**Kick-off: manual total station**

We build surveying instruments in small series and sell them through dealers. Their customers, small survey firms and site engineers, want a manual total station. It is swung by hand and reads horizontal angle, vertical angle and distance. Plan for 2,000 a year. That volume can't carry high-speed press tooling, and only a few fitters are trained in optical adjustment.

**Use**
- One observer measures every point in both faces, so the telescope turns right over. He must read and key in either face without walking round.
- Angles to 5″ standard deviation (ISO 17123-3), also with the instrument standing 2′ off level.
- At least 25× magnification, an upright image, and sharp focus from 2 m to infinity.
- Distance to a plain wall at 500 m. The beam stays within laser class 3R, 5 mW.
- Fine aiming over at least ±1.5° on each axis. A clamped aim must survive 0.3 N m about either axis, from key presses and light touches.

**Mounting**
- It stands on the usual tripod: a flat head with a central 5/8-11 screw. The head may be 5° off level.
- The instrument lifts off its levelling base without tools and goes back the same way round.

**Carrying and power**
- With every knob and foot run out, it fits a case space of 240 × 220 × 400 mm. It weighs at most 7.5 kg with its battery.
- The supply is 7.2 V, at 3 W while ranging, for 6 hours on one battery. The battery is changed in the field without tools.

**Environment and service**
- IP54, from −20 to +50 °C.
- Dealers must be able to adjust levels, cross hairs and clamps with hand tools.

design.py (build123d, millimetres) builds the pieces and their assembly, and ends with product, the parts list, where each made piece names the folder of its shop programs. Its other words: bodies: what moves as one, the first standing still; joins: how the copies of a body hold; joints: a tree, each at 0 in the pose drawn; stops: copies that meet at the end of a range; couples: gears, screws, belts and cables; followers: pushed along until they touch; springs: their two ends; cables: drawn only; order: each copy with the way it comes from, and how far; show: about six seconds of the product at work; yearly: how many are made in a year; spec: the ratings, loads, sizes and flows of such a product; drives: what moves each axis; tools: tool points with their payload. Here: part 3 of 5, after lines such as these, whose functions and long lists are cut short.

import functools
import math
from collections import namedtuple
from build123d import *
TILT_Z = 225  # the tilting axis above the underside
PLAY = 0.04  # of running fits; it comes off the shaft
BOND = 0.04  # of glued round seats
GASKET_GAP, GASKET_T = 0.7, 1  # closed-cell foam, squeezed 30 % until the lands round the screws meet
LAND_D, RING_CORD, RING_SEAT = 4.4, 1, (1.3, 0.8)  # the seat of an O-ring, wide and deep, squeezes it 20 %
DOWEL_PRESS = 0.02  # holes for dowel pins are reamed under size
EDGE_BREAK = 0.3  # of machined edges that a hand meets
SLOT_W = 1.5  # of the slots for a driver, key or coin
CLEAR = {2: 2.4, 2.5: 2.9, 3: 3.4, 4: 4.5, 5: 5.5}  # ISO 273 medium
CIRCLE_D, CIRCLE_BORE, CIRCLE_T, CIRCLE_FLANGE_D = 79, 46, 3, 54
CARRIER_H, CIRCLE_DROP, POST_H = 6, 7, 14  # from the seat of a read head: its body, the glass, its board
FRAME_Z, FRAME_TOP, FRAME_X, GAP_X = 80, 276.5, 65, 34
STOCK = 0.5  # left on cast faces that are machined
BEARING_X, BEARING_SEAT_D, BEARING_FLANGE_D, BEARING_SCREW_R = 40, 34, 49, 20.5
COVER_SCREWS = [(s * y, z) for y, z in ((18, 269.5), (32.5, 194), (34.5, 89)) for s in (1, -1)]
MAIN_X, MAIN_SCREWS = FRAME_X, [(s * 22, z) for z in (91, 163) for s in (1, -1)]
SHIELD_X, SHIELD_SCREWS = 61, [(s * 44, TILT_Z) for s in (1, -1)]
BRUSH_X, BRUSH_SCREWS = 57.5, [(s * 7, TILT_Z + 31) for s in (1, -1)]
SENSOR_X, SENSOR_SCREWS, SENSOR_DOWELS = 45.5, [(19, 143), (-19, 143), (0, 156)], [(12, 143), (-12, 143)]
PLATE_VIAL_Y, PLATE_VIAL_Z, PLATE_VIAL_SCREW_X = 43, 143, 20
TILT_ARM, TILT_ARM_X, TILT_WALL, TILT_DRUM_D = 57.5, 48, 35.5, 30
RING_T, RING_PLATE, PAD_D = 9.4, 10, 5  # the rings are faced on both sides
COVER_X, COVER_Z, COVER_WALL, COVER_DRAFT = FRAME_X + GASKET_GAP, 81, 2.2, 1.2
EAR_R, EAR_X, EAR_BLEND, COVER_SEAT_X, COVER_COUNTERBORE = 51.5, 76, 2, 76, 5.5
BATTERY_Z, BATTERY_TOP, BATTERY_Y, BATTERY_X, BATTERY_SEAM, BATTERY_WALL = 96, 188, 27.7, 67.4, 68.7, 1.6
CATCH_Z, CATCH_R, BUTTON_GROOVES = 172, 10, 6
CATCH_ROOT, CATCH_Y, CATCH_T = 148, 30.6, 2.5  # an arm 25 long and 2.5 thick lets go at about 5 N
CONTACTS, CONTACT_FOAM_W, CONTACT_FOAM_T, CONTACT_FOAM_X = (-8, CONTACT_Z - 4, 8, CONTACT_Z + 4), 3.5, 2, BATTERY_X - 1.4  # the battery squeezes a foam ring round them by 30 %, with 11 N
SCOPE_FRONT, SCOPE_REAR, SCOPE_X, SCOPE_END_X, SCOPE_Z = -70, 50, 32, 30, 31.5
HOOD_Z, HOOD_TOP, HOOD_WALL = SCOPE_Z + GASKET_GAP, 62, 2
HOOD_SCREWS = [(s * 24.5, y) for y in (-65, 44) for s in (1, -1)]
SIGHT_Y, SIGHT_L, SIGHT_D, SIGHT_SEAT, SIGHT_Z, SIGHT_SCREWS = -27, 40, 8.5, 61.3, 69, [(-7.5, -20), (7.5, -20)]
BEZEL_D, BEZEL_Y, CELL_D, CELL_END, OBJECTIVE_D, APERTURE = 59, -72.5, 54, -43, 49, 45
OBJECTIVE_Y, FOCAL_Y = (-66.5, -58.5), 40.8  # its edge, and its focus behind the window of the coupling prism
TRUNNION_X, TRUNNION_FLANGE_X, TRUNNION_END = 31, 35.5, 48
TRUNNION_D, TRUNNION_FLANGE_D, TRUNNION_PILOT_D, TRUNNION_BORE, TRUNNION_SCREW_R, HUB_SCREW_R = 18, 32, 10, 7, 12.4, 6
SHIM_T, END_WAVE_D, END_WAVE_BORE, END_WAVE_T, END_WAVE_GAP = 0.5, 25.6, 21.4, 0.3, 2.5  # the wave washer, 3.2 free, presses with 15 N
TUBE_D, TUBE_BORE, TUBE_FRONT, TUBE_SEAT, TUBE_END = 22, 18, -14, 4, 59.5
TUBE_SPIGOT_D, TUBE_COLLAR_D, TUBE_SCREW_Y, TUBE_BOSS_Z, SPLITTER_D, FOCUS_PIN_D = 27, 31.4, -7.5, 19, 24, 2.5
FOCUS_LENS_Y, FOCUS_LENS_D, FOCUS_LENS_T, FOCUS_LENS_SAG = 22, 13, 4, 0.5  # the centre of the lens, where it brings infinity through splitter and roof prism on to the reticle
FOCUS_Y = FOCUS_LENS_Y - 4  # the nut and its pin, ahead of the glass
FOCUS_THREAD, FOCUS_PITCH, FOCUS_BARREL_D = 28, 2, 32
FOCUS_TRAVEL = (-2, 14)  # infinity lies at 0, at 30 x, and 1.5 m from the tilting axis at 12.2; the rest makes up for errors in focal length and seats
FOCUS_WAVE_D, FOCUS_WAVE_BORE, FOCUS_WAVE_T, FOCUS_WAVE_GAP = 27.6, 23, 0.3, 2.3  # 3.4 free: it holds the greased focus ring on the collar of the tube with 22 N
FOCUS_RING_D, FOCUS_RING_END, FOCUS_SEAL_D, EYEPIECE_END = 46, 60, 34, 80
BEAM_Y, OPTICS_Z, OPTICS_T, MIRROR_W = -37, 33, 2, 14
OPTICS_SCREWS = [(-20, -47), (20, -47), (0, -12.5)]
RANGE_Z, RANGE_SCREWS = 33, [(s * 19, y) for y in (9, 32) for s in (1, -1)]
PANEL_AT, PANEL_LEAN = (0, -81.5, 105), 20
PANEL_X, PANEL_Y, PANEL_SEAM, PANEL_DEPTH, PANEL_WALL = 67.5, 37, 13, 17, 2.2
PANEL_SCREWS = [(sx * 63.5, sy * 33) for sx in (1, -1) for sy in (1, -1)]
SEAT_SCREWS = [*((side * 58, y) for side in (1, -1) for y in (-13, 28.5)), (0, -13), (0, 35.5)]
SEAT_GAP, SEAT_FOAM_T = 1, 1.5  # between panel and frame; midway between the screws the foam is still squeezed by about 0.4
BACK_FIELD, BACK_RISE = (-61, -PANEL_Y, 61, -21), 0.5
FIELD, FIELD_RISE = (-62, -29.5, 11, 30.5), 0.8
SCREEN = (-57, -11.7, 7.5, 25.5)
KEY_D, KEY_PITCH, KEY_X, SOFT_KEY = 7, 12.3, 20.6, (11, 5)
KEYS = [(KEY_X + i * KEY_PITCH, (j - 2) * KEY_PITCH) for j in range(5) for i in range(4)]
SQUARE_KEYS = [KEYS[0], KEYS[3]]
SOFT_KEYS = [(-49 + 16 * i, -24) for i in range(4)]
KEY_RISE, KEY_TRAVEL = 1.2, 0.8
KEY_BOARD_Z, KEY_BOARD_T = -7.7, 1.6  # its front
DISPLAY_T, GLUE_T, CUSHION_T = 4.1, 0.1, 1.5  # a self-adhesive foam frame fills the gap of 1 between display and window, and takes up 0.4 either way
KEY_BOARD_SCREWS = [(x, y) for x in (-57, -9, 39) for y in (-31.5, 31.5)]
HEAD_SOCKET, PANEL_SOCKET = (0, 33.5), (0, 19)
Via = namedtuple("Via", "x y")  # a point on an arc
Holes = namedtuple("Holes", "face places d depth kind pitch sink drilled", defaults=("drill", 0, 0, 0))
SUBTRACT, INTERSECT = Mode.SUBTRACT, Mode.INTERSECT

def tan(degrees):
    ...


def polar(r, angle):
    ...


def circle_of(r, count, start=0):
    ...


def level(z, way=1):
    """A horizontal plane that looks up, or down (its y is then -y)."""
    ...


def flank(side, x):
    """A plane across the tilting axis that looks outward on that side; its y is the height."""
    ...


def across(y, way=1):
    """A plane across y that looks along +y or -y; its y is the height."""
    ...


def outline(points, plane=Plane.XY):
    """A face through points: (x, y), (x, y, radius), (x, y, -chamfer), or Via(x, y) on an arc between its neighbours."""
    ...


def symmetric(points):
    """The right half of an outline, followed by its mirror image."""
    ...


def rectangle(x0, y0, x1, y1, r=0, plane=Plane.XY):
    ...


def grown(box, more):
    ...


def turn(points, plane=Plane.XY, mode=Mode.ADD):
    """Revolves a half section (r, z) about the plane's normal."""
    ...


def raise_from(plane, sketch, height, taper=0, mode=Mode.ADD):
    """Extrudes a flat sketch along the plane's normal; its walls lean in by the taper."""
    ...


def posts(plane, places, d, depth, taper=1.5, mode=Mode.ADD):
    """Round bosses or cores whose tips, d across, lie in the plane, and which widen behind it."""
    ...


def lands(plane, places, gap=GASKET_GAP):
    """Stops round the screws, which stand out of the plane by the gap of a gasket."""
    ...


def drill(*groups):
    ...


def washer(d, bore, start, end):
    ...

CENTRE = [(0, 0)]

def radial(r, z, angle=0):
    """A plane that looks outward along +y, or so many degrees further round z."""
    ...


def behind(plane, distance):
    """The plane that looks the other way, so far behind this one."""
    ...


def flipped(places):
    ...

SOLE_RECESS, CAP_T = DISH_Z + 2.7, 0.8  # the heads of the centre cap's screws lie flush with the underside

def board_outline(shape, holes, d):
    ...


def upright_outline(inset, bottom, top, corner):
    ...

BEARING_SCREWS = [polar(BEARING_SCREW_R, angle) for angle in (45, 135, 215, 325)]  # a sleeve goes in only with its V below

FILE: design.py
# ================================================================ tilting axis, along z from the crossing of the axes
TRUNNION_SCREWS, HUB_SCREWS = circle_of(TRUNNION_SCREW_R, 4, 45), circle_of(HUB_SCREW_R, 3, 90)
TRUNNION_HOLES = [Holes(level(TRUNNION_FLANGE_X), TRUNNION_SCREWS, 5, 2.7, "seat"), Holes(level(TRUNNION_FLANGE_X), TRUNNION_SCREWS, 2.7, 5), Holes(level(TRUNNION_END), HUB_SCREWS, 2.5, 6.5, "tap")]

def make_trunnion(stock=0):  # its journal is ground
    r, pilot, bore = (TRUNNION_D - PLAY) / 2 + stock, (TRUNNION_PILOT_D - PLAY) / 2, TRUNNION_BORE / 2
    with BuildPart() as trunnion:
        turn([(bore, TRUNNION_X - 3.5, -0.3), (pilot, TRUNNION_X - 3.5, -0.4), (pilot, TRUNNION_X), (TRUNNION_FLANGE_D / 2, TRUNNION_X, -0.3), (TRUNNION_FLANGE_D / 2, TRUNNION_FLANGE_X, -0.3),
              (r, TRUNNION_FLANGE_X), (r, TRUNNION_END, -0.5), (bore, TRUNNION_END, -0.3)])
        drill(*TRUNNION_HOLES)
    return trunnion.part


BEARING_END = BEARING_X + 3
BEARING_HOLES = Holes(level(BEARING_END), BEARING_SCREWS, CLEAR[3], 3, sink=6.72)
BEARING_RELIEF = Holes(level(BEARING_END), [(0, -1.5)], TRUNNION_D - 2, 5.9, "seat")


def bearing_sleeve_blank():
    r, bore, start = (BEARING_SEAT_D - 0.02) / 2, TRUNNION_D / 2, TRUNNION_FLANGE_X + SHIM_T
    with BuildPart() as sleeve:
        turn([(bore + 0.05, start, -0.3), (r, start, -0.5), (r, BEARING_X), (BEARING_FLANGE_D / 2, BEARING_X, -0.2), (BEARING_FLANGE_D / 2, BEARING_END, -0.2), (bore, BEARING_END, -0.3),
              (bore, start + 2), (bore + 0.05, start + 1.5)])
    return sleeve.part


def make_bearing_sleeve():
    """Its bore is relieved below, so that the trunnion lies without play on two lands, 45 degrees to each side, as in a V. The greased collar before them keeps splashes out."""
    with BuildPart() as sleeve:
        add(bearing_sleeve_blank())
        drill(BEARING_RELIEF, BEARING_HOLES)
    return sleeve.part


TILT_CIRCLE_X, HUB_END = BEARING_X + CIRCLE_DROP, TRUNNION_END + 2.5
TILT_HUB_HOLES = Holes(level(HUB_END), HUB_SCREWS, CLEAR[2.5], 3)


def make_tilt_hub():
    seat, pilot = TRUNNION_D / 2, (CIRCLE_BORE - 0.1) / 2
    with BuildPart() as hub:
        turn([(seat, TILT_CIRCLE_X - 3.5, -0.4), (CIRCLE_FLANGE_D / 2, TILT_CIRCLE_X - 3.5, -0.3), (CIRCLE_FLANGE_D / 2, TILT_CIRCLE_X, -0.3), (pilot, TILT_CIRCLE_X), (pilot, HUB_END, -0.4),
              (TRUNNION_BORE / 2, HUB_END, -0.3), (TRUNNION_BORE / 2, TRUNNION_END), (seat, TRUNNION_END)])
        drill(TILT_HUB_HOLES)
    return hub.part


DRUM_END, DISC_D, DISC_BORE, DISC_T, DISC_SINK = 55, 34, 17, 1.6, 0.8
TRACKS, TRACK_W, TRACK_TOP = [10 + 1.9 * k for k in range(4)], 1.4, DRUM_END - DISC_SINK + DISC_T + 0.2
DRUM_HOLES = Holes(level(HUB_END), HUB_SCREWS, CLEAR[2.5], 3)


def make_brake_drum():  # the wave washer in its recess draws the telescope against the shim, and so takes out the end float
    seat, r, start, rim = TRUNNION_D / 2, (TILT_DRUM_D - PLAY) / 2, TILT_ARM_X - RING_T / 2, TILT_ARM_X + RING_T / 2 + 0.1
    wave, floor, disc = END_WAVE_D / 2 + 0.2, BEARING_END + END_WAVE_GAP, DISC_D / 2 + 0.05
    with BuildPart() as drum:
        turn([(seat, floor, -0.4), (wave, floor), (wave, start, -0.3), (r, start, -0.5), (r, rim), (disc + 1.5, rim), (disc + 1.5, DRUM_END, -0.3), (disc, DRUM_END), (disc, DRUM_END - DISC_SINK),
              (seat, DRUM_END - DISC_SINK, -0.3), (seat, HUB_END), (TRUNNION_BORE / 2, HUB_END, -0.3), (TRUNNION_BORE / 2, TRUNNION_END), (seat, TRUNNION_END)])
        drill(DRUM_HOLES)
    return drum.part


def make_slip_ring_disc():  # the screws of the drum are reached through its bore
    low = DRUM_END - DISC_SINK
    with BuildPart() as disc:
        add(washer(DISC_D, DISC_BORE, low, low + DISC_T))
        for r in TRACKS:  # gold: 5 V, ground, send, receive
            add(washer(2 * r + TRACK_W, 2 * r - TRACK_W, low + DISC_T, TRACK_TOP))
    return disc.part


def make_brush_block():
    with BuildPart() as block:
        screws = [(y, z - TILT_Z) for y, z in BRUSH_SCREWS]
        raise_from(level(BRUSH_X), board_outline(outline(symmetric([(4, DISC_BORE / 2, 1), (4, 22), (10.5, 27, 1), (10.5, 35, 2)])), screws, CLEAR[2]), 2)
        for r in TRACKS:
            raise_from(level(TRACK_TOP), rectangle(-2, r - 0.25, 2, r + 0.25), BRUSH_X - TRACK_TOP)
    return block.part


def circle_shield_outline():
    with BuildSketch() as shield:
        Circle(46.8)
        Rectangle(110, 10, mode=INTERSECT)
        Circle(40)
        add(rectangle(-12, -44, 12, 44, 2))  # it covers both read heads
        with Locations(*((y, z - TILT_Z) for y, z in SHIELD_SCREWS)):
            Circle(CLEAR[2] / 2, mode=SUBTRACT)
    return shield.sketch


def make_circle_shield():
    with BuildPart() as shield:
        extrude(circle_shield_outline(), CAP_T)
    return shield.part


def gasket_outline(outer, inner, screws, pads=(), land=LAND_D, rim=2.5):
    hole = land / 2 + 0.1
    with BuildSketch() as opening:
        add(inner)
        with Locations(*screws):
            Circle(hole + rim, mode=SUBTRACT)
        for pad in pads:
            add(pad, mode=SUBTRACT)
        offset(amount=-1)  # in and out again rounds its corners
        offset(amount=1)
    with BuildSketch() as gasket:
        add(outer)
        add(opening.sketch, mode=SUBTRACT)
        with Locations(*screws):
            Circle(hole, mode=SUBTRACT)
    return gasket.sketch


def side_gasket_outline():
    shapes = []
    for inset in (0.1, 3.3):
        with BuildSketch() as shape:
            with Locations((0, TILT_Z)):
                Circle(EAR_R - inset)
            add(rectangle(-60, COVER_Z, 60, FRAME_TOP - inset - 1), mode=INTERSECT)
            add(upright_outline(inset, COVER_Z + inset, FRAME_TOP - inset, 9 - inset))
        shapes.append(shape.sketch)
    pads = [rectangle(way * (CATCH_Y + CATCH_T - 2.7), CATCH_Z - 6.5, way * 40, CATCH_Z + 6.5, 1) for way in (1, -1)]  # they close the windows of the battery's catches
    return gasket_outline(*shapes, COVER_SCREWS, pads)


def flat_gasket(shape, thickness=GASKET_T):
    with BuildPart() as gasket:
        extrude(shape, thickness, dir=(0, 0, 1))
    return gasket.part


def make_side_gasket():
    return flat_gasket(side_gasket_outline())


# ================================================================ telescope
def scope_plan(inset, front=SCOPE_FRONT, rear=SCOPE_REAR, end=SCOPE_END_X, middle=SCOPE_X, corner=4):
    r = max(corner - inset, 1.2)
    return outline(symmetric([(end - inset, front + inset, r), Via(middle - inset, (front + rear) / 2), (end - inset, rear - inset, r)]))


SIGHT_LINE = Plane((0, 0, 0), (1, 0, 0), (0, 1, 0))  # z toward the eyepiece, y downward
SCOPE_FLANKS = {side: Plane((0, 0, 0), (0, side, 0), (side, 0, 0)) for side in (1, -1)}
CELL_SEAT, CELL_SCREW_Y, CELL_STEP, FOCUS_SEAT_D = SCOPE_FRONT + 0.8, -56.5, -52, FOCUS_SEAL_D + 1.7
RIM_INSET = SCOPE_Z * tan(1)


@functools.cache
def scope_bore():
    """The cored way of the light."""
    with BuildPart() as bore:
        turn([(0, SCOPE_FRONT - 1), (CELL_D / 2 - 0.9, SCOPE_FRONT - 1), (CELL_D / 2 - 1.3, CELL_STEP), (25.1, CELL_STEP), (24.8, CELL_END + 1), (15, TUBE_FRONT - 10), (TUBE_SPIGOT_D / 2 - 0.5, TUBE_FRONT - 2),
              (TUBE_SPIGOT_D / 2 - 1, TUBE_SEAT - STOCK), (16.4, TUBE_SEAT - STOCK), (17.3, SCOPE_REAR + 1), (0, SCOPE_REAR + 1)], SIGHT_LINE)
    return bore.part


@functools.cache
def scope_casting():
    with BuildPart() as body:
        for way in (1, -1):
            raise_from(level(0, way), scope_plan(0) if way > 0 else scope_plan(0).mirror(Plane.XZ), SCOPE_Z, 1)
        with BuildPart(mode=Mode.PRIVATE) as pocket:  # for the distance meter, above and below the tube
            raise_from(level(SCOPE_Z + 1, -1), scope_plan(RIM_INSET + 2.4, front=SCOPE_FRONT + 5).mirror(Plane.XZ), SCOPE_Z - 0.5, 1.5)
            turn([(0, SCOPE_FRONT), (30.2, SCOPE_FRONT), (30.2, CELL_STEP), (28.2, CELL_STEP + 2), (27.8, CELL_END + 2), (18.5, TUBE_FRONT - 9), (16.5, TUBE_FRONT), (16.5, -1), (19.6, 1.5), (20.3, SCOPE_REAR), (0, SCOPE_REAR)], SIGHT_LINE, SUBTRACT)
            raise_from(level(0), rectangle(-40, SCOPE_FRONT - 5, 40, -33), 15, 3, SUBTRACT)
            for side in (1, -1):
                raise_from(level(0), rectangle(side * 24.5, -15, side * 40, 15, 2), 13.5, 3, SUBTRACT)
            posts(level(SCOPE_Z + 2), HOOD_SCREWS, 6, SCOPE_Z + 2, 1, SUBTRACT)
            for x, y in HOOD_SCREWS:  # webs tie the bosses to the corners
                raise_from(level(0), rectangle(x - math.copysign(2.6, x), y - math.copysign(2.6, y), x + math.copysign(9, x), y + math.copysign(9, y), 2.5), SCOPE_Z + 2, 1, SUBTRACT)
        add([pocket.part, pocket.part.mirror(Plane.XY)], mode=SUBTRACT)
        for way in (1, -1):
            ahead = lambda places: places if way > 0 else flipped(places)
            posts(level(way * SCOPE_Z, way), ahead([(0, CELL_SCREW_Y)]), 6.5, 3, 3)
            posts(level(way * TUBE_BOSS_Z, way), ahead([(0, TUBE_SCREW_Y)]), 6.5, 4, 3)
            posts(level(way * OPTICS_Z, way), ahead(OPTICS_SCREWS[:2]), 5.5, 19.5, 1.5)
            posts(level(way * OPTICS_Z, way), ahead(OPTICS_SCREWS[2:]), 5.5, 20, 2)
            posts(level(way * RANGE_Z, way), ahead(RANGE_SCREWS[2:]), 5, RANGE_Z - 1, 1.5)
            posts(level(way * RANGE_Z, way), ahead(RANGE_SCREWS[:2]), 5, RANGE_Z - 1, 1.5)
        for side in (1, -1):  # wires pass here
            for way in (1, -1):
                raise_from(level(-2 * way, way), rectangle(side * 19.8, -7, side * 24.4, 3.6, 1.5), 4, 3, SUBTRACT)
        add(scope_bore(), mode=SUBTRACT)
    return body.part


SCOPE_HOLES = [
    Holes(behind(SIGHT_LINE, -CELL_SEAT), CENTRE, BEZEL_D + 1, 0, "seat"),
    Holes(behind(SIGHT_LINE, -CELL_SEAT), CENTRE, CELL_D, CELL_STEP - 0.5 - CELL_SEAT, "seat"),
    Holes(behind(SIGHT_LINE, -CELL_SEAT), CENTRE, CELL_D + 2 * RING_SEAT[0], RING_SEAT[1], "seat"),
    Holes(SIGHT_LINE.offset(TUBE_SEAT - 1), CENTRE, TUBE_COLLAR_D + 1, 0, "seat"),
    Holes(SIGHT_LINE.offset(TUBE_SEAT - 1), CENTRE, TUBE_SPIGOT_D, TUBE_SEAT - TUBE_FRONT, "seat"),
    Holes(SIGHT_LINE.offset(SCOPE_REAR), CENTRE, FOCUS_SEAT_D, 5, "seat", sink=FOCUS_SEAT_D + 0.8),
    *(Holes(SCOPE_FLANKS[s].offset(TRUNNION_X), CENTRE, TRUNNION_FLANGE_D + 1, 0, "seat") for s in (1, -1)),
    *(Holes(SCOPE_FLANKS[s].offset(TRUNNION_X), CENTRE, TRUNNION_PILOT_D + 2 * RING_SEAT[0], RING_SEAT[1], "seat") for s in (1, -1)),
    *(Holes(SCOPE_FLANKS[s].offset(TRUNNION_X), CENTRE, TRUNNION_PILOT_D, 4, "seat") for s in (1, -1)),
    *(Holes(SCOPE_FLANKS[s].offset(TRUNNION_X), CENTRE, TRUNNION_BORE, 7) for s in (1, -1)),
    *(Holes(SCOPE_FLANKS[s].offset(TRUNNION_X), TRUNNION_SCREWS, 2.5, 4, "tap") for s in (1, -1)),  # blind, so that no water passes
    *(Holes(level(w * SCOPE_Z, w), [(x, w * y) for x, y in HOOD_SCREWS], 2.5, 6.5, "tap") for w in (1, -1)),
    *(Holes(level(w * OPTICS_Z, w), [(x, w * y) for x, y in OPTICS_SCREWS + RANGE_SCREWS], 2, 5.8, "tap") for w in (1, -1)),
    *(Holes(level(w * SCOPE_Z, w), [(0, w * CELL_SCREW_Y)], 3, 7, "tap") for w in (1, -1)),
    *(Holes(level(w * TUBE_BOSS_Z, w), [(0, w * TUBE_SCREW_Y)], 3, 7, "tap") for w in (1, -1)),
    *(Holes(level(w * 28, w), [(0, w * BEAM_Y)], 6, 8) for w in (1, -1)),
]


def make_telescope_body():
    with BuildPart() as body:
        add(scope_casting())
        drill(*SCOPE_HOLES)
    return body.part


def hood_gasket_outline():
    return gasket_outline(scope_plan(RIM_INSET + 0.1), scope_plan(RIM_INSET + 3.2), HOOD_SCREWS)


def make_hood_gasket():
    return flat_gasket(hood_gasket_outline())


HOOD_ROWS = ((HOOD_Z, SCOPE_FRONT, SCOPE_REAR, SCOPE_END_X, SCOPE_X), (47, -66, 47, 28.4, 30.8), (63, -52, 39, 25.2, 28.6))  # height, front, rear, half width at the ends and in the middle
HOOD_SEAT = HOOD_Z + 6
HOOD_LIP_Z, HOOD_LIPS = 44.5, [(x + math.copysign(0.6, x), y + 1.5) for x, y in HOOD_SCREWS[2:]]  # the mouths of the rear screw wells end in a land


@functools.cache
def hood_body(inset):
    with BuildPart() as hood:
        loft([Pos(0, 0, z - 0.3 * bool(inset) * (z == HOOD_Z)) * scope_plan(RIM_INSET + inset * (1 + (z - HOOD_Z) / 130), *row, corner=4.5 + inset / 2) for z, *row in HOOD_ROWS])
        roof = outline([(-75, 20), (60, 20), (60, HOOD_TOP - 6.5 - inset), Via(-7, HOOD_TOP - inset), (-75, HOOD_TOP - 6.5 - inset)])
        raise_from(flank(1, -40), roof, 80, mode=INTERSECT)
        fillet(hood.faces().sort_by(Axis.Z)[-1].edges(), 3.4 - inset)
    return hood.part


def make_hood():
    with BuildPart() as hood:
        add(hood_body(0))
        with BuildPart(mode=Mode.PRIVATE) as room:
            add(hood_body(HOOD_WALL))
            posts(level(HOOD_Z - 1, -1), flipped(HOOD_SCREWS), 7.6, 30, 1, SUBTRACT)
            posts(level(SIGHT_SEAT - 7, -1), flipped(SIGHT_SCREWS), 4.6, 7, 1, SUBTRACT)
        add(room.part, mode=SUBTRACT)
        lands(level(HOOD_Z, -1), flipped(HOOD_SCREWS))
        raise_from(level(SIGHT_SEAT), rectangle(-10.5, SIGHT_Y - 0.5, 10.5, SIGHT_Y + SIGHT_L + 0.5, 1), 2, mode=SUBTRACT)
        posts(level(HOOD_SEAT, -1), flipped(HOOD_SCREWS), 4.8, 24, 0.8, SUBTRACT)
        posts(level(HOOD_LIP_Z, -1), flipped(HOOD_LIPS), 4.8, 18, 0.8, SUBTRACT)
        posts(level(HOOD_SEAT + 1), HOOD_SCREWS, 2.7, 8, 0.6, SUBTRACT)
        posts(level(SIGHT_SEAT - 5.6, -1), flipped(SIGHT_SCREWS), 1.75, 6, 0.5, SUBTRACT)
    return hood.part


SIGHT_BASE_T = 3.4


def make_rough_sight():
    r, rear, top = SIGHT_D / 2, SIGHT_Y + SIGHT_L, SIGHT_SEAT + SIGHT_BASE_T
    with BuildPart() as sight:
        foot = symmetric([(7, SIGHT_Y, 1), (7, SIGHT_Y + 3), (10.3, SIGHT_Y + 3, 1.5), (10.3, SIGHT_Y + 11, 1.5), (7, SIGHT_Y + 11), (7, rear, 1)])
        raise_from(level(SIGHT_SEAT), outline(foot), SIGHT_BASE_T, 2)
        turn([(0, SIGHT_Y), (r - 0.2, SIGHT_Y, 0.6), (r, SIGHT_Y + 8), (r, rear - 8), (r - 0.2, rear, 0.6), (0, rear)], SIGHT_LINE.shift_origin((0, 0, SIGHT_Z)))
        raise_from(level(top - 0.5), rectangle(-3, SIGHT_Y + 0.8, 3, rear - 0.8), 3)
        raise_from(level(top - 0.5), rectangle(-r - 0.25, SIGHT_Y + 9, r + 0.25, rear - 7), SIGHT_Z - top + 0.8, 2)
        turn([(0, SIGHT_Y - 1), (3.05, SIGHT_Y - 1), (3.05, SIGHT_Y + 2.5), (2.5, SIGHT_Y + 2.5), (2.3, SIGHT_Y + SIGHT_L / 2), (2.5, rear - 2.5), (3.05, rear - 2.5), (3.05, rear + 1), (0, rear + 1)],
             SIGHT_LINE.shift_origin((0, 0, SIGHT_Z)), SUBTRACT)  # the seats of the mark, in front, and of the lens, at the eye
        raise_from(level(SIGHT_Z + r - 0.4), rectangle(-r, SIGHT_Y + SIGHT_L / 2 - 4, r, SIGHT_Y + SIGHT_L / 2 + 4), 1, mode=SUBTRACT)
        raise_from(level(SIGHT_SEAT - 1), rectangle(-3.5, SIGHT_Y + 10.5, 3.5, rear - 8.5, 1), 4, 2, SUBTRACT)
        posts(level(SIGHT_SEAT + 2, -1), flipped(SIGHT_SCREWS), 4.3, 3, 1, SUBTRACT)
        posts(level(top), SIGHT_SCREWS, 2.4, 5, 0, SUBTRACT)
    return sight.part


def lens(d, front, rear, front_sag=0, rear_sag=0):
    """A round glass whose edge runs from front to rear along z; a sag above 0 bulges outward."""
    def face(z, sag, way):
        if not sag:
            return [(0, z), (d / 2, z)]
        radius = (d * d / 4 + sag * sag) / (2 * sag)
        return [(0, z + way * sag), Via(d / 4, z + way * (sag - radius + math.copysign(math.sqrt(radius**2 - d * d / 16), sag))), (d / 2, z)]

    with BuildPart() as glass:
        turn(face(front, front_sag, -1) + face(rear, rear_sag, 1)[::-1])
    return glass.part


# The round pieces of the telescope lie along z here, and are placed on the sight line.
LENS_RING_THREAD = 51
# The cones of two set screws enter dimples behind the glass, 0.2 ahead of them: they clock the cell, and draw it on to its shoulder and its O-ring
CELL_DIMPLES = [Holes(radial((CELL_D - PLAY) / 2, CELL_SCREW_Y - 0.2, angle), CENTRE, 1.5, 1.2, sink=2.6) for angle in (0, 180)]
CELL_SCREW_L, CELL_SCREW_TIP, CONE_TIP_D = 5, (CELL_D - PLAY) / 2 - 0.72, 0.75


def make_objective_cell():
    r, seat = (CELL_D - PLAY) / 2, OBJECTIVE_D / 2 + 0.1
    with BuildPart() as cell:
        turn([(LENS_RING_THREAD / 2, BEZEL_Y, -EDGE_BREAK), (BEZEL_D / 2, BEZEL_Y, 1), (BEZEL_D / 2, CELL_SEAT, -EDGE_BREAK), (r, CELL_SEAT), (r, CELL_STEP - 1, -0.5),
              (24.4, CELL_STEP - 1), (24.4, CELL_END, -0.3), (APERTURE / 2 + 0.5, CELL_END), (APERTURE / 2 + 0.5, CELL_END - 2.5), (APERTURE / 2, CELL_END - 2.5),
              (APERTURE / 2, OBJECTIVE_Y[1] - 2), (seat, OBJECTIVE_Y[1] - 2), (seat, OBJECTIVE_Y[0] + 2),
              (LENS_RING_THREAD / 2 + 0.1, OBJECTIVE_Y[0] + 2), (LENS_RING_THREAD / 2 + 0.1, OBJECTIVE_Y[0] + 0.5), (LENS_RING_THREAD / 2, OBJECTIVE_Y[0] + 0.5)])
        drill(*CELL_DIMPLES)
    return cell.part


def make_cell_screw():
    with BuildPart() as cone:
        turn([(0, -CELL_SCREW_L), (CONE_TIP_D / 2, -CELL_SCREW_L), (1.5, 1.125 - CELL_SCREW_L), (1.5, 0), (0, 0)])
        add(screw(f"ISO4026 M3x{CELL_SCREW_L}"), mode=INTERSECT)
    return cone.part


def make_objective():
    with BuildPart() as glass:
        add(lens(APERTURE - 0.4, OBJECTIVE_Y[0], OBJECTIVE_Y[1], 4, 0.8))
        turn([(0, OBJECTIVE_Y[0]), (OBJECTIVE_D / 2, OBJECTIVE_Y[0]), (OBJECTIVE_D / 2, OBJECTIVE_Y[1] - 2), (0, OBJECTIVE_Y[1] - 2)])
    return glass.part


def make_lens_ring():
    front = OBJECTIVE_Y[0] - 3.5
    with BuildPart() as ring:
        turn([(APERTURE / 2 + 1.4, front), (LENS_RING_THREAD / 2, front, -0.4), (LENS_RING_THREAD / 2, OBJECTIVE_Y[0], -0.4), (APERTURE / 2, OBJECTIVE_Y[0]), (APERTURE / 2, OBJECTIVE_Y[0] - 1)])
        raise_from(level(front - 1), rectangle(-30, -SLOT_W / 2, 30, SLOT_W / 2), 1.8, mode=SUBTRACT)
    return ring.part


def make_prism_window():
    """A plane glass with the coupling prism on its middle: the laser goes out by one mirror face, the echo up to the fibre by the other."""
    with BuildPart() as window:
        add(lens(APERTURE + 0.9, CELL_END - 2.5, CELL_END - 0.5))
        back = CELL_END - 0.5
        y = back - BEAM_Y
        raise_from(flank(1, -MIRROR_W / 2), outline([(y, back), (y + MIRROR_W, back), (y + MIRROR_W, back + MIRROR_W)]), MIRROR_W)
    return window.part


def make_beam_tube():  # it keeps the outgoing beam from the receiver
    front, rear = OBJECTIVE_Y[1] + 1.5, CELL_END - 2.5
    with BuildPart() as tube:
        turn([(4.5, front, -0.4), (6, front, -0.3), (6, front + 4), (8, front + 4, -0.3), (8, rear, -0.3), (4.5, rear)])
    return tube.part


FOCUS_SLOT_W = FOCUS_PIN_D + 0.1
FOCUS_SLOT = [FOCUS_Y + end + way * FOCUS_SLOT_W / 2 for end, way in zip(FOCUS_TRAVEL, (-1, 1))]
FOCUS_START, FOCUS_THREAD_END = (FOCUS_Y + end + way * 5 for end, way in zip(FOCUS_TRAVEL, (-1, 1)))
PRISM_Y, PRISM_FLANGE, RETICLE_Y, TUBE_THREAD_Y = (TUBE_END - 17, TUBE_END), 0.8, 61, FOCUS_RING_END - 4.9


# The tube is turned by its eyepiece holder until the hairs stand upright; the cones of two set screws then bear on the front flank of its groove, draw it on to its collar and hold it
TUBE_GROOVE = 1
TUBE_SCREW_TIP = (TUBE_SPIGOT_D - PLAY) / 2 - TUBE_GROOVE + 0.2


def focus_tube_blank():  # its mouth follows the cone of light from the whole objective
    r, bore, seat, flank_y = (TUBE_D - PLAY) / 2, TUBE_BORE / 2, TUBE_SEAT - 1, TUBE_SCREW_Y - CONE_TIP_D / 2 + 0.2
    spigot, collar, glass = (TUBE_SPIGOT_D - PLAY) / 2, TUBE_COLLAR_D / 2, SPLITTER_D / 2 + 0.05
    groove = [(spigot, flank_y - TUBE_GROOVE), (spigot - TUBE_GROOVE, flank_y), (spigot - TUBE_GROOVE, flank_y + 1), (spigot, flank_y + 1 + TUBE_GROOVE)]
    with BuildPart() as tube:
        turn([(glass, TUBE_FRONT), (spigot, TUBE_FRONT, -0.4), *groove, (spigot, seat), (collar, seat), (collar, FOCUS_START, -0.3), (r, FOCUS_START), (r, TUBE_THREAD_Y),
              (TUBE_D / 2 - 0.9, TUBE_THREAD_Y), (TUBE_D / 2 - 0.9, TUBE_THREAD_Y + 1), (TUBE_D / 2 - 0.5, TUBE_THREAD_Y + 1), (TUBE_D / 2 - 0.5, TUBE_END, -0.3),
              (bore, TUBE_END, -0.2), (bore, seat), (glass - 0.7, TUBE_FRONT + 2), (glass, TUBE_FRONT + 2)])
    return tube.part


def make_focus_tube():
    with BuildPart() as tube:
        add(focus_tube_blank())
        with BuildSketch(Plane((0, 5, sum(FOCUS_SLOT) / 2), (0, 0, 1), (0, 1, 0))):  # the slot guides the pin of the focusing lens and ends its travel
            SlotOverall(FOCUS_SLOT[1] - FOCUS_SLOT[0], FOCUS_SLOT_W)
        extrude(amount=8, mode=SUBTRACT)
    return tube.part


SLIDE_HOLE = Holes(radial(TUBE_BORE / 2, FOCUS_Y), CENTRE, FOCUS_PIN_D, 4)
FOCUS_NUT_HOLE = Holes(radial(FOCUS_THREAD / 2, FOCUS_Y), CENTRE, FOCUS_PIN_D - DOWEL_PRESS, 4, "ream")
SLIDE_Y, SLIDE_RELIEF, SLIDE_POCKET, SLIDE_POCKET_Y, SLIDE_POCKET_L = (FOCUS_Y - 7, FOCUS_Y + 9), 7.85, 7.75, FOCUS_Y + 2.3, 9.2
SLIDE_MOUTH_D, SLIDE_MOUTH_L, SLIDE_BORE, FOCUS_LENS_SEAT = 14, 4, 11.4, FOCUS_LENS_Y + FOCUS_LENS_T / 2


def focus_slide_blank():  # its coned mouth passes the light of the whole objective, and leads the lens in to its shoulder
    r, glass, bore, (front, rear) = (TUBE_BORE - 0.05) / 2, (FOCUS_LENS_D + BOND) / 2, SLIDE_BORE / 2, SLIDE_Y
    with BuildPart() as slide:
        turn([(SLIDE_MOUTH_D / 2, front), (r, front, -0.3), (r, rear, -0.3), (bore, rear), (bore, FOCUS_LENS_SEAT), (glass, FOCUS_LENS_SEAT), (glass, front + SLIDE_MOUTH_L)])
    return slide.part


def make_focus_slide():
    """A leaf in its pocket presses it with 3 N, sixty times its weight, on the two edges of the flat opposite, in either face of the telescope."""
    with BuildPart() as slide:
        add(focus_slide_blank())
        raise_from(level(SLIDE_Y[0]), rectangle(-9, SLIDE_RELIEF, 9, 10), SLIDE_Y[1] - SLIDE_Y[0], mode=SUBTRACT)
        raise_from(level(SLIDE_POCKET_Y - SLIDE_POCKET_L / 2), rectangle(-9, -10, 9, -SLIDE_POCKET), SLIDE_POCKET_L, mode=SUBTRACT)
        drill(SLIDE_HOLE)
    return slide.part


LEAF_W, LEAF_T, LEAF_LEG, LEAF_R, LEAF_BEND, LEAF_FREE = 4, 0.15, 4, 2, 24, 5  # free, it is bent 5 degrees further


def make_slide_spring():
    """One leg lies flat along -x, and the other is bent up."""
    (c, s), (half_c, half_s), outer = polar(1, LEAF_BEND), polar(1, LEAF_BEND / 2), LEAF_R + LEAF_T
    side = lambda r: [(-LEAF_LEG, outer - r), (0, outer - r), Via(r * half_s, outer - r * half_c), (r * s, outer - r * c), (r * s + LEAF_LEG * c, outer - r * c + LEAF_LEG * s)]
    with BuildPart() as leaf:
        raise_from(across(LEAF_W / 2, -1), outline(side(outer) + side(LEAF_R)[::-1]), LEAF_W)
    return leaf.part


def make_focus_nut():
    with BuildPart() as nut:
        turn([(TUBE_D / 2 + 0.05, FOCUS_Y - 4, -0.3), (FOCUS_THREAD / 2, FOCUS_Y - 4, -1.2), (FOCUS_THREAD / 2, FOCUS_Y + 4, -1.2), (TUBE_D / 2 + 0.05, FOCUS_Y + 4, -0.3)])
        drill(FOCUS_NUT_HOLE)
    return nut.part


FOCUS_SEAL_Y, FOCUS_WAVE_Y, HOLDER_NOSE_D = SCOPE_REAR - 2.2, TUBE_THREAD_Y - FOCUS_WAVE_GAP, FOCUS_WAVE_D


def make_focus_ring():  # of brass, like the eyepiece holder, with which it balances the objective and the distance meter; an O-ring in its collar seals it in the body
    r, bore, grip, collar, root, start = FOCUS_BARREL_D / 2, TUBE_D / 2, FOCUS_RING_D / 2, FOCUS_SEAT_D / 2 - 0.1, FOCUS_SEAL_D / 2, SCOPE_REAR - 4.5
    low, high, recess = FOCUS_SEAL_Y - 0.7, FOCUS_SEAL_Y + 0.7, HOLDER_NOSE_D / 2 + 0.2
    with BuildPart() as ring:
        turn([(FOCUS_THREAD / 2, FOCUS_START), (r, FOCUS_START, -0.4), (r, start), (collar, start, -0.3), (collar, low), (root, low), (root, high), (collar, high), (collar, SCOPE_REAR + 0.5),
              (grip, SCOPE_REAR + 0.5, -0.8), (grip, FOCUS_RING_END - 2), (grip - 2, FOCUS_RING_END), (recess, FOCUS_RING_END, -0.3), (recess, FOCUS_WAVE_Y), (bore, FOCUS_WAVE_Y, -0.3),
              (bore, FOCUS_THREAD_END + 7), (FOCUS_THREAD / 2 + 0.2, FOCUS_THREAD_END + 7), (FOCUS_THREAD / 2 + 0.2, FOCUS_THREAD_END), (FOCUS_THREAD / 2, FOCUS_THREAD_END)])
    return ring.part


def make_erecting_prism():
    r, (start, end) = TUBE_BORE / 2 - 0.03, PRISM_Y
    with BuildPart() as prism:
        turn([(0, start), (r, start, -0.3), (r, end), (RETICLE_CELL_D / 2, end), (RETICLE_CELL_D / 2, end + PRISM_FLANGE), (0, end + PRISM_FLANGE)])
    return prism.part


RETICLE_D, RETICLE_CELL_D, RETICLE_CELL_Y, RETICLE_SHIFT = 12, 20, (TUBE_END + PRISM_FLANGE, TUBE_END + PRISM_FLANGE + 4), 0.7
OCULAR_THREAD, OCULAR_PITCH, OCULAR_THREAD_Y, OCULAR_NECK_D, OCULAR_SEAL_Y = 14, 0.5, (66, 69.6), 12, 72.75
HOLDER_D, HOLDER_END, DIOPTRE_D, DIOPTRE_TRAVEL = 30, 74.5, 20, 1.4
RETICLE_HOLES = [Holes(radial(HOLDER_D / 2, sum(RETICLE_CELL_Y) / 2, 90 * k), CENTRE, 2, 5.5, "tap") for k in range(4)]
DIOPTRE_HOLE = Holes(radial(DIOPTRE_D / 2, (HOLDER_END + DIOPTRE_TRAVEL + EYEPIECE_END) / 2), CENTRE, 2, 5, "tap")


def make_reticle_cell():  # the cross is laid in line with the four screws, which shift it by up to 0.7, or 12 minutes of the sight line, and hold it
    (start, end), seat = RETICLE_CELL_Y, (RETICLE_D + BOND) / 2
    with BuildPart() as cell:
        turn([(seat, start, -0.3), (RETICLE_CELL_D / 2, start, -0.3), (RETICLE_CELL_D / 2, end, -0.3), (seat - 1, end), (seat - 1, RETICLE_Y + 2), (seat, RETICLE_Y + 2)])
    return cell.part


def make_eyepiece_holder():  # its nose backs the wave washer of the focus ring; its rear wall guides and seals the eyepiece, and stops it both ways
    tube, room, thread, guide, root = TUBE_D / 2 - 0.5, RETICLE_CELL_D / 2 + RETICLE_SHIFT, OCULAR_THREAD / 2, OCULAR_NECK_D / 2 + 0.05, OCULAR_NECK_D / 2 - 0.02 + RING_SEAT[1]
    floor, wall, low, high = RETICLE_CELL_Y[1] + 0.05, OCULAR_THREAD_Y[1] + DIOPTRE_TRAVEL, OCULAR_SEAL_Y - RING_SEAT[0] / 2, OCULAR_SEAL_Y + RING_SEAT[0] / 2
    with BuildPart() as holder:
        turn([(tube, TUBE_THREAD_Y), (HOLDER_NOSE_D / 2, TUBE_THREAD_Y, -0.3), (HOLDER_NOSE_D / 2, FOCUS_RING_END + 0.3), (HOLDER_D / 2, FOCUS_RING_END + 0.3, -0.3), (HOLDER_D / 2, HOLDER_END - 2.5),
              (HOLDER_D / 2 - 2.5, HOLDER_END), (guide, HOLDER_END), (guide, high), (root, high), (root, low), (guide, low), (guide, wall), (thread + 0.2, wall), (thread + 0.2, wall - 1.2), (thread, wall - 1.2),
              (thread, floor), (room, floor), (room, TUBE_END + 0.2), (tube, TUBE_END + 0.2)])
        drill(*RETICLE_HOLES)
    return holder.part


def make_eyepiece():  # it is screwed into the holder from inside, so that it can't come out
    r, neck, (start, end) = OCULAR_THREAD / 2, OCULAR_NECK_D / 2 - 0.02, OCULAR_THREAD_Y
    with BuildPart() as barrel:
        turn([(5.02, start, -0.3), (r, start, -0.4), (r, end), (neck, end), (neck, EYEPIECE_END, -0.3), (4.7, EYEPIECE_END), (3.5, EYEPIECE_END - 1.2), (3.5, EYEPIECE_END - 3), (5.02, EYEPIECE_END - 3)])
    return barrel.part


def make_dioptre_ring():
    bore, r, start = OCULAR_NECK_D / 2, DIOPTRE_D / 2, HOLDER_END + DIOPTRE_TRAVEL
    with BuildPart() as ring:
        turn([(bore, start, -0.2), (r, start, -0.3), (r, EYEPIECE_END, -0.5), (bore, EYEPIECE_END, -0.2)])
        drill(DIOPTRE_HOLE)
    return ring.part


# distance meter
MOTOR_Y, LASER_D, CAN_FLANGE_D, CAN_SHIFT, REFERENCE_X, FERRULE_D, FERRULE_L = BEAM_Y + 14, 8, 10.4, 0.7, 11, 2.5, 8
MOUNT_D, MOUNT_SPIGOT_D, MOUNT_TOP, LASER_END, RECEIVER_END, MOTOR_END = 17, 14, 40, 49, 45, 47
SHUTTER_Z, SHUTTER_T, SHUTTER_OPEN, REFERENCE_PRISM_W = 28.5, 1, 36, 3
# Under 8 m the echo is a ring round the fibre: one diffuser, on the window beside the beam tube, scatters a share of it into the fibre.
# The other, on the shutter, widens the beam for a near prism, which would send it back into the tube.
DIFFUSER_D, DIFFUSER_T, DIFFUSER_X, DIFFUSER_AT = 6, 1, 11.5, polar(MOTOR_Y - BEAM_Y, 270 - 2 * SHUTTER_OPEN)
WEDGE_Z, WEDGE_R, WEDGE_SWING = 30, 16.5, 55
MOUNT_HOLES = [Holes(radial(MOUNT_D / 2, OPTICS_Z + OPTICS_T + 2.3, angle), CENTRE, 2, 3.6, "tap") for angle in (60, 180, 300)]


def optics_plate_outline():
    with BuildSketch() as plate:
        add(board_outline(outline(symmetric([(24, -51, 3), (24, -40, 3), (6, -9, 3)])), OPTICS_SCREWS, CLEAR[2]))
        for place, d in (((0, BEAM_Y), MOUNT_SPIGOT_D), ((0, MOTOR_Y), LASER_D), ((REFERENCE_X, BEAM_Y), FERRULE_D)):
            with Locations(place):
                Circle(d / 2 + 0.1, mode=SUBTRACT)
    return plate.sketch


def make_optics_plate():
    with BuildPart() as plate:
        extrude(optics_plate_outline(), OPTICS_T)
    return plate.part

def make_optics_mount():
    """Three screws shift the laser or the fibre end in it by up to 0.7, or 23 minutes, until it lies on the sight line; each is focused by its own barrel."""
    seat, bore, room = OPTICS_Z + OPTICS_T, LASER_D / 2 + CAN_SHIFT, CAN_FLANGE_D / 2 + CAN_SHIFT
    with BuildPart() as mount:
        turn([(bore, OPTICS_Z), (MOUNT_SPIGOT_D / 2, OPTICS_Z, -0.3), (MOUNT_SPIGOT_D / 2, seat), (MOUNT_D / 2, seat), (MOUNT_D / 2, MOUNT_TOP, -0.3), (room, MOUNT_TOP, -0.3), (room, seat + 0.8), (bore, seat + 0.8)])
        drill(*MOUNT_HOLES)
    return mount.part


def flanged_can(nose, seat, end):
    """A laser, a fibre receiver or a small motor: its nose lies in the optics plate."""
    r, flange = LASER_D / 2, CAN_FLANGE_D / 2
    with BuildPart() as can:
        turn([(0, nose), (r, nose), (r, seat), (flange, seat), (flange, seat + 3), (r, seat + 3), (r, end, -0.5), (0, end)])
    return can.part


def make_shutter_shaft():
    with BuildPart() as shaft:
        turn([(0, SHUTTER_Z - 0.3), (1, SHUTTER_Z - 0.3), (1, OPTICS_Z), (0, OPTICS_Z)])
    return shaft.part


def shutter_outline():
    """As it stands before the laser; the prism that it carries then folds the beam into the reference fibre. One step on, the beam is free; two steps on, it passes the diffuser."""
    beam = BEAM_Y - MOTOR_Y
    with BuildSketch() as vane:
        add(outline([(-3.5, 3.5, 3), (-3.5, beam - 2.5, 1), (REFERENCE_X + 2.5, beam - 2.5, 1), (REFERENCE_X + 2.5, beam + 3, 1), (3.5, 3.5, 1)]))
        add(outline([(0, -2.5), (-beam, -2.5), (-beam, 2.5), (0, 2.5)]).rotate(Axis.Z, 270 - 2 * SHUTTER_OPEN))
        with Locations(DIFFUSER_AT):
            Circle(DIFFUSER_D / 2 + 0.7)
            Circle(DIFFUSER_D / 2 - 0.7, mode=SUBTRACT)
        Circle(1.03, mode=SUBTRACT)
    return vane.sketch


def make_shutter():
    with BuildPart() as vane:
        extrude(shutter_outline(), SHUTTER_T)
    return vane.part


def make_reference_prism():  # its ground exit face weakens the beam and spreads it over the fibre's end
    half = REFERENCE_PRISM_W / 2
    with BuildPart() as prism:
        raise_from(across(BEAM_Y - MOTOR_Y + half, -1), outline([(half, 0), (REFERENCE_X - half, 0), (REFERENCE_X + half, 2 * half), (-half, 2 * half)]), 2 * half)
    return prism.part


def make_grey_wedge():  # it darkens from one end of its swing to the other, and levels the echo of a near prism and of a far wall
    edge = WEDGE_SWING + 10
    with BuildPart() as wedge:
        with BuildSketch():
            add(outline([(0, 0), polar(WEDGE_R, 270 - edge), Via(0, -WEDGE_R), polar(WEDGE_R, 270 + edge)]))
            Circle(3)
            Circle(1.03, mode=SUBTRACT)
        extrude(amount=1)
    return wedge.part


SOCKET_Z, DIODE_TOP, SOCKET_TOP, SOCKET_D, TAB_ANGLE, TAB_SLOT_W = RANGE_Z + 1.6, RANGE_Z + 5.6, RANGE_Z + 11, 8, -45, 1.5
SOCKET_HOLE = Holes(radial(SOCKET_D / 2, SOCKET_TOP - 2.2), CENTRE, 2, 3.8, "tap")
SOCKET_SEAT = Holes(level(SOCKET_Z, -1), CENTRE, 5.9, DIODE_TOP + 0.9 - SOCKET_Z, "seat")


def fibre_socket_blank():
    r, bore = SOCKET_D / 2, FERRULE_D / 2 + 0.01
    with BuildPart() as socket:
        turn([(bore, SOCKET_Z), (r, SOCKET_Z), (r, SOCKET_TOP, -0.4), (bore, SOCKET_TOP, -0.3)])
    return socket.part


def make_fibre_socket():
    """It holds the ends of both fibres over the photodiode. Black cement fixes it where the signal is highest, and closes the slot for the tab of the TO-52 can."""
    with BuildPart() as socket:
        add(fibre_socket_blank())
        raise_from(level(SOCKET_Z), rectangle(0, -TAB_SLOT_W / 2, SOCKET_D, TAB_SLOT_W / 2).rotate(Axis.Z, TAB_ANGLE), DIODE_TOP + 0.2 - SOCKET_Z, mode=SUBTRACT)
        drill(SOCKET_SEAT, SOCKET_HOLE)
    return socket.part


def range_board_outline():
    return board_outline(outline(symmetric([(23.5, -6.5, 2), (23.5, 37.5, 2), (17, 37.5), (17, 44.5, 2)])), RANGE_SCREWS, 2.2)


def make_range_board():
    with BuildPart() as board:
        extrude(range_board_outline(), 1.6)
    return board.part


WEIGHT_T = 1


def counterweight_outline():  # it balances the range board
    return board_outline(rectangle(-23.5, -6.5, 23.5, 37.5, 3), RANGE_SCREWS, CLEAR[2])


def make_counterweight():
    with BuildPart() as weight:
        extrude(counterweight_outline(), WEIGHT_T)
    return weight.part


# ================================================================ panels
def panel_outline(z, inset=0, corner=4.5):
    """The housing's section at the height z; its top wall lies level with the deck."""
    grow = -z / PANEL_DEPTH
    x, low, high = PANEL_X + 1.2 * grow - inset, -PANEL_Y - 0.6 * grow + inset, PANEL_Y - z * tan(PANEL_LEAN) - inset
    return rectangle(-x, low, x, high, max(corner - inset, 1), level(z))


def flat_outline(z, inset):
    return Pos(0, 0, -z) * panel_outline(z, inset)


def key_shapes(grow):
    with BuildSketch() as keys:
        with Locations(*(k for k in KEYS if k not in SQUARE_KEYS)):
            Circle(KEY_D / 2 + grow)
        with Locations(*SQUARE_KEYS):
            RectangleRounded(KEY_D + 2 * grow, KEY_D + 2 * grow, 1 + grow)
        with Locations(*SOFT_KEYS):
            SlotOverall(SOFT_KEY[0] + 2 * grow, SOFT_KEY[1] + 2 * grow)
    return keys.sketch


BEZEL_RIM, PANEL_SEAT, WINDOW_SEAT, WINDOW_T = GASKET_GAP - PANEL_SEAM, -3.4, FIELD_RISE - PANEL_WALL, 1
# A thick foam ring lies on a ledge of the back, inside a lip; the tongue of the bezel sinks 0.8 into it, of which the middle of each side keeps about 0.5
PANEL_FOAM_T, LEDGE_Z, LEDGE_W, LIP_Z, LIP_W, PANEL_LAND_D, INSERT_L = 2, -PANEL_SEAM - 1.2, 3.5, BEZEL_RIM - 0.2, 0.8, 5, 3
BACK_FLOOR, BACK_RIB_Z, BACK_RIB_T, BACK_RIBS_X, BACK_RIBS_Y = 1.8 - PANEL_DEPTH, -11.8, 1.1, (9.5, 30, 52), (-31, -17.5, -8.5, 31.5)
MAT_RIM, MAT_SQUEEZE, BOARD_PROPS = 1.8, 0.35, [(61.5, s * KEY_PITCH) for s in (1, -1)]


def make_panel_bezel():
    with BuildPart() as bezel:
        loft([panel_outline(BEZEL_RIM), panel_outline(0)])
        fillet(bezel.faces().sort_by(Axis.Z)[-1].edges(), 1.2)
        raise_from(level(0), rectangle(*FIELD, 3.5), FIELD_RISE, 20)
        raise_from(level(-PANEL_SEAM), flat_outline(BEZEL_RIM, LIP_W + 0.2), BEZEL_RIM + PANEL_SEAM)
        with BuildPart(mode=Mode.PRIVATE) as room:
            loft([panel_outline(-PANEL_SEAM - 1, 2), panel_outline(-PANEL_WALL, 2)])
            fillet(room.faces().sort_by(Axis.Z)[-1].edges(), 1)
            raise_from(level(-PANEL_WALL), rectangle(*grown(SCREEN, 3.3), 1), FIELD_RISE)
            posts(level(-PANEL_SEAM - 1, -1), PANEL_SCREWS, 6.6, PANEL_SEAM + 1, 1, SUBTRACT)
            posts(level(KEY_BOARD_Z, -1), KEY_BOARD_SCREWS, 4.6, 6, 1, SUBTRACT)
        add(room.part, mode=SUBTRACT)
        raise_from(level(KEY_BOARD_Z + MAT_RIM - MAT_SQUEEZE), key_mat_outline(-0.4) - key_mat_outline(1), -PANEL_WALL - KEY_BOARD_Z - MAT_RIM + MAT_SQUEEZE + 0.1, -0.7)  # this rib presses on the rim of the mat
        for x, y in SOFT_KEYS:  # a line leads from each soft key to the display
            raise_from(level(FIELD_RISE - 0.3), rectangle(x - 0.4, y + 4.5, x + 0.4, y + 9.5), 1, mode=SUBTRACT)
        x, y = SQUARE_KEYS[1]  # the power key lies in a shallow recess
        raise_from(level(-0.3), rectangle(*grown((x, y, x, y), KEY_D / 2 + 1.2), 1.6), 1, mode=SUBTRACT)
        raise_from(level(FIELD_RISE + 0.1, -1), rectangle(*grown(SCREEN, 1.6), 1.8).mirror(Plane.XZ), 1.7, 40, SUBTRACT)
        raise_from(level(-3), rectangle(*SCREEN, 0.5), 4, mode=SUBTRACT)
        raise_from(level(-3), key_shapes(0.25), 5, mode=SUBTRACT)
        posts(level(PANEL_SEAT, -1), PANEL_SCREWS, 4.7, 4, 1, SUBTRACT)
        posts(level(0), PANEL_SCREWS, 2.4, PANEL_SEAM + 1, 0.6, SUBTRACT)
        posts(level(-2.2), KEY_BOARD_SCREWS, 1.7, 6, 0.5, SUBTRACT)
    return bezel.part


CABLE_SLOT = (-8, PANEL_SOCKET[1] - 4, 8, PANEL_SOCKET[1] + 4)


def make_panel_back():
    with BuildPart() as back:
        loft([panel_outline(-PANEL_DEPTH), panel_outline(LIP_Z)])
        raise_from(level(LEDGE_Z), flat_outline(LIP_Z, LIP_W), 2, mode=SUBTRACT)
        with BuildPart(mode=Mode.PRIVATE) as room:
            raise_from(level(BACK_FLOOR), flat_outline(LIP_Z, LEDGE_W), 2)
            posts(level(0), PANEL_SCREWS, PANEL_LAND_D + 4.2, PANEL_DEPTH, 0, SUBTRACT)
            for x, y in PANEL_SCREWS[::2]:  # webs to the top wall
                raise_from(level(BACK_FLOOR), rectangle(x - 3, y, x + 3, y + 8), 2, mode=SUBTRACT)
        add(room.part, mode=SUBTRACT)
        inside = flat_outline(LIP_Z, LEDGE_W - 0.1).bounding_box()
        y0, x1, y1 = inside.min.Y, inside.max.X, inside.max.Y
        for x in (side * x for x in BACK_RIBS_X for side in (1, -1)):
            raise_from(level(BACK_FLOOR), rectangle(x - BACK_RIB_T / 2, y0, x + BACK_RIB_T / 2, y1), BACK_RIB_Z - BACK_FLOOR, 1.5)
        for y in BACK_RIBS_Y:  # those between the corner bosses are shorter
            reach = x1 if abs(y) < 25 else BACK_RIBS_X[-1]
            raise_from(level(BACK_FLOOR), rectangle(-reach, y - BACK_RIB_T / 2, reach, y + BACK_RIB_T / 2), BACK_RIB_Z - BACK_FLOOR, 1.5)
        posts(level(-PANEL_SEAM), PANEL_SCREWS, PANEL_LAND_D, -PANEL_SEAM - LEDGE_Z, 0)
        lands(level(-PANEL_DEPTH, -1), flipped(SEAT_SCREWS), SEAT_GAP)
        raise_from(level(-PANEL_DEPTH, -1), rectangle(*BACK_FIELD, 1).mirror(Plane.XZ), BACK_RISE, 20)
        posts(level(KEY_BOARD_Z - KEY_BOARD_T), BOARD_PROPS, 2.4, KEY_BOARD_Z - KEY_BOARD_T - BACK_FLOOR + 0.1)  # they back the key board under the outer keys
        raise_from(level(-PANEL_DEPTH - 1), rectangle(*CABLE_SLOT, 2), 4, mode=SUBTRACT)
        posts(level(BACK_FLOOR + 1), SEAT_SCREWS, CLEAR[2.5], 4, 0, SUBTRACT)
        posts(level(-PANEL_SEAM + 1), PANEL_SCREWS, 3, INSERT_L + 1.1, 0, SUBTRACT)
    return back.part


def panel_gasket_outline():
    return gasket_outline(flat_outline(LIP_Z, LIP_W + 0.1), flat_outline(LIP_Z, LEDGE_W - 0.15), PANEL_SCREWS, land=PANEL_LAND_D, rim=1.9)


def make_panel_gasket():
    return flat_gasket(panel_gasket_outline(), PANEL_FOAM_T)


def seat_gasket_outline():
    return gasket_outline(outline(symmetric([(62.5, -19, 2), (62.5, 43.2, 6)])), rectangle(-58.5, -15.5, 58.5, 39.6, 2), SEAT_SCREWS, [rectangle(-4.5, SEAT_SCREWS[-1][1], 4.5, 43)])


def make_seat_gasket():
    return flat_gasket(seat_gasket_outline(), SEAT_FOAM_T)


def panel_window_outline():
    return rectangle(*grown(SCREEN, 3), 1)


def make_panel_window():
    with BuildPart() as window:
        extrude(panel_window_outline(), WINDOW_T)
    return window.part


def make_display():
    with BuildPart() as display:
        extrude(rectangle(*grown(SCREEN, 2.6)), DISPLAY_T)
    return display.part


def display_cushion_outline():
    return rectangle(*grown(SCREEN, 2.6), 1) - rectangle(*grown(SCREEN, 0.1), 1)


def make_display_cushion():
    return flat_gasket(display_cushion_outline(), CUSHION_T)


CORNER_ROOM = 3.7  # mat and board keep clear of the corner bosses


def key_mat_outline(inset):
    x0, x1, x2, y0, y1 = -57.2 + inset, 14.5 + inset, 63.6 - inset, -18.8 - inset, 30.7 - inset
    with BuildSketch() as mat:
        add(outline([(x0, -y1, 2 - inset), (x2, -y1), (x2, y1), (x1, y1, 2 - inset), (x1, y0, 1 + inset), (x0, y0, 2 - inset)]))
        for screws, r in ((KEY_BOARD_SCREWS, 2.6), (PANEL_SCREWS, CORNER_ROOM)):
            with Locations(*screws):
                Circle(r + inset, mode=SUBTRACT)
    return mat.sketch


def make_key_mat():
    """Each key stands on a conical web 0.5 thick, which in 40 Shore A gives way at about 2.5 N. The board squeezes its low rim on a rib of the bezel by 19 %, which keeps the water out."""
    sheet, web, pill_d = 1, 1.45, 3.5
    with BuildPart() as mat:
        extrude(key_mat_outline(0), MAT_RIM, dir=(0, 0, 1))
        raise_from(level(sheet), key_mat_outline(1), -KEY_BOARD_Z, mode=SUBTRACT)
        for skirt in key_shapes(web).faces():
            raise_from(level(sheet), skirt, web, 45)
        for key in key_shapes(0).faces():
            raise_from(level(sheet + web), key, KEY_RISE - KEY_BOARD_Z - sheet - web + FIELD_RISE * (key.center().X < FIELD[2]), 1)
        for hollow in key_shapes(web - 0.78).faces():
            raise_from(level(0), hollow, sheet, mode=SUBTRACT)
            raise_from(level(sheet), hollow, 1.1, 45, SUBTRACT)
        posts(level(KEY_TRAVEL, -1), flipped(KEYS + SOFT_KEYS), pill_d, sheet + web - KEY_TRAVEL)  # their faces are printed with carbon ink, which closes the combs
    return mat.part


def key_board_outline():
    return board_outline(board_outline(rectangle(-64, -34.5, 64, 34.5), PANEL_SCREWS, 2 * CORNER_ROOM), KEY_BOARD_SCREWS, 2.4)


def make_key_board():
    with BuildPart() as board:
        extrude(key_board_outline(), KEY_BOARD_T)
    return board.part


# ================================================================ main board and bought units
def main_board_outline():
    return board_outline(outline(symmetric([(27, 86.5, 3), (27, 186), (25, 190), (25, 205, 3)])), MAIN_SCREWS, 2.7)


def make_main_board():
    with BuildPart() as board:
        extrude(main_board_outline(), 1.6)
    return board.part


def make_compensator():
    """It is screwed hard on faced bosses and two dowels, which leave it within 10 minutes of true; its zero is then found in two faces and stored, and it corrects 3 minutes each way from there."""
    with BuildPart() as sensor:
        raise_from(level(SENSOR_X), board_outline(outline(symmetric([(23, 136), (23, 147, 2), (7, 149), (3.5, 159.5, 2)])), SENSOR_SCREWS, CLEAR[3]), 3)
        raise_from(level(SENSOR_X - 3), rectangle(-23, 105, 23, 137), 20)
        drill(Holes(level(SENSOR_X + 3), SENSOR_DOWELS[:1], 2.01, 3.5))
        with BuildSketch(level(SENSOR_X)):  # the second dowel lies in a slot that points at the first, and only clocks it
            with Locations(SENSOR_DOWELS[1]):
                SlotOverall(3, 2.01)
        extrude(amount=3, mode=SUBTRACT)
    return sensor.part


def make_plate_vial():  # each end stands on a spring washer; a twelfth of a turn of its screw moves the bubble by six divisions
    with BuildPart() as vial:
        raise_from(level(0), board_outline(rectangle(-24, -5, 24, 5, 3), [(s * PLATE_VIAL_SCREW_X, 0) for s in (1, -1)], CLEAR[2.5]), 2)
        turn([(0, -16), (4.5, -16, -0.5), (4.5, 16, -0.5), (0, 16)], Plane((0, 0, 4.6), (0, 1, 0), (1, 0, 0)))
    return vial.part


def make_port():
    with BuildPart() as port:
        turn([(0, -9), (5, -9), (5, 0), (6.5, 0), (6.5, 4, -0.5), (3.6, 4), (3.6, -1), (0, -1)])
        posts(level(2), circle_of(2, 6), 0.8, 3, 0)
    return port.part


PACK_PITCH, PACK_L = 14.5, 50.5  # the largest AA cell of IEC 60086
PACK_X, PACK_Z = BATTERY_SEAM + PACK_PITCH / 2, (BATTERY_Z + BATTERY_TOP) / 2


def make_cells():
    with BuildPart() as pack:
        with BuildSketch(across(PACK_L / 2, -1)):
            with Locations((PACK_X, PACK_Z)):
                Rectangle(4, 5 * PACK_PITCH)
                with GridLocations(0, PACK_PITCH, 1, 6):
                    Circle(PACK_PITCH / 2)
        extrude(amount=PACK_L)
    return pack.part


FUSE_Z, FUSE_Y = PACK_Z + 2 * PACK_PITCH, (6, 22)


def make_pack_fuse():  # in the valley between two cells, and in the lead from the plus contact
    with BuildPart() as fuse:
        raise_from(level(BATTERY_SEAM), rectangle(-FUSE_Y[1], FUSE_Z - 2.5, -FUSE_Y[0], FUSE_Z + 2.5), 0.7)
    return fuse.part


def contact_block(start, end):
    with BuildPart() as block:
        raise_from(level(start), rectangle(*grown(CONTACTS, -0.05), 1), end - start)
    return block.part


def rod(d, length, chamfer_size=0.2):
    with BuildPart() as pin:
        turn([(0, 0), (d / 2, 0, -chamfer_size), (d / 2, length, -chamfer_size), (0, length)])
    return pin.part


def o_ring(bore):
    with BuildPart() as ring:
        Torus((bore + RING_CORD) / 2, RING_CORD / 2)
    return ring.part
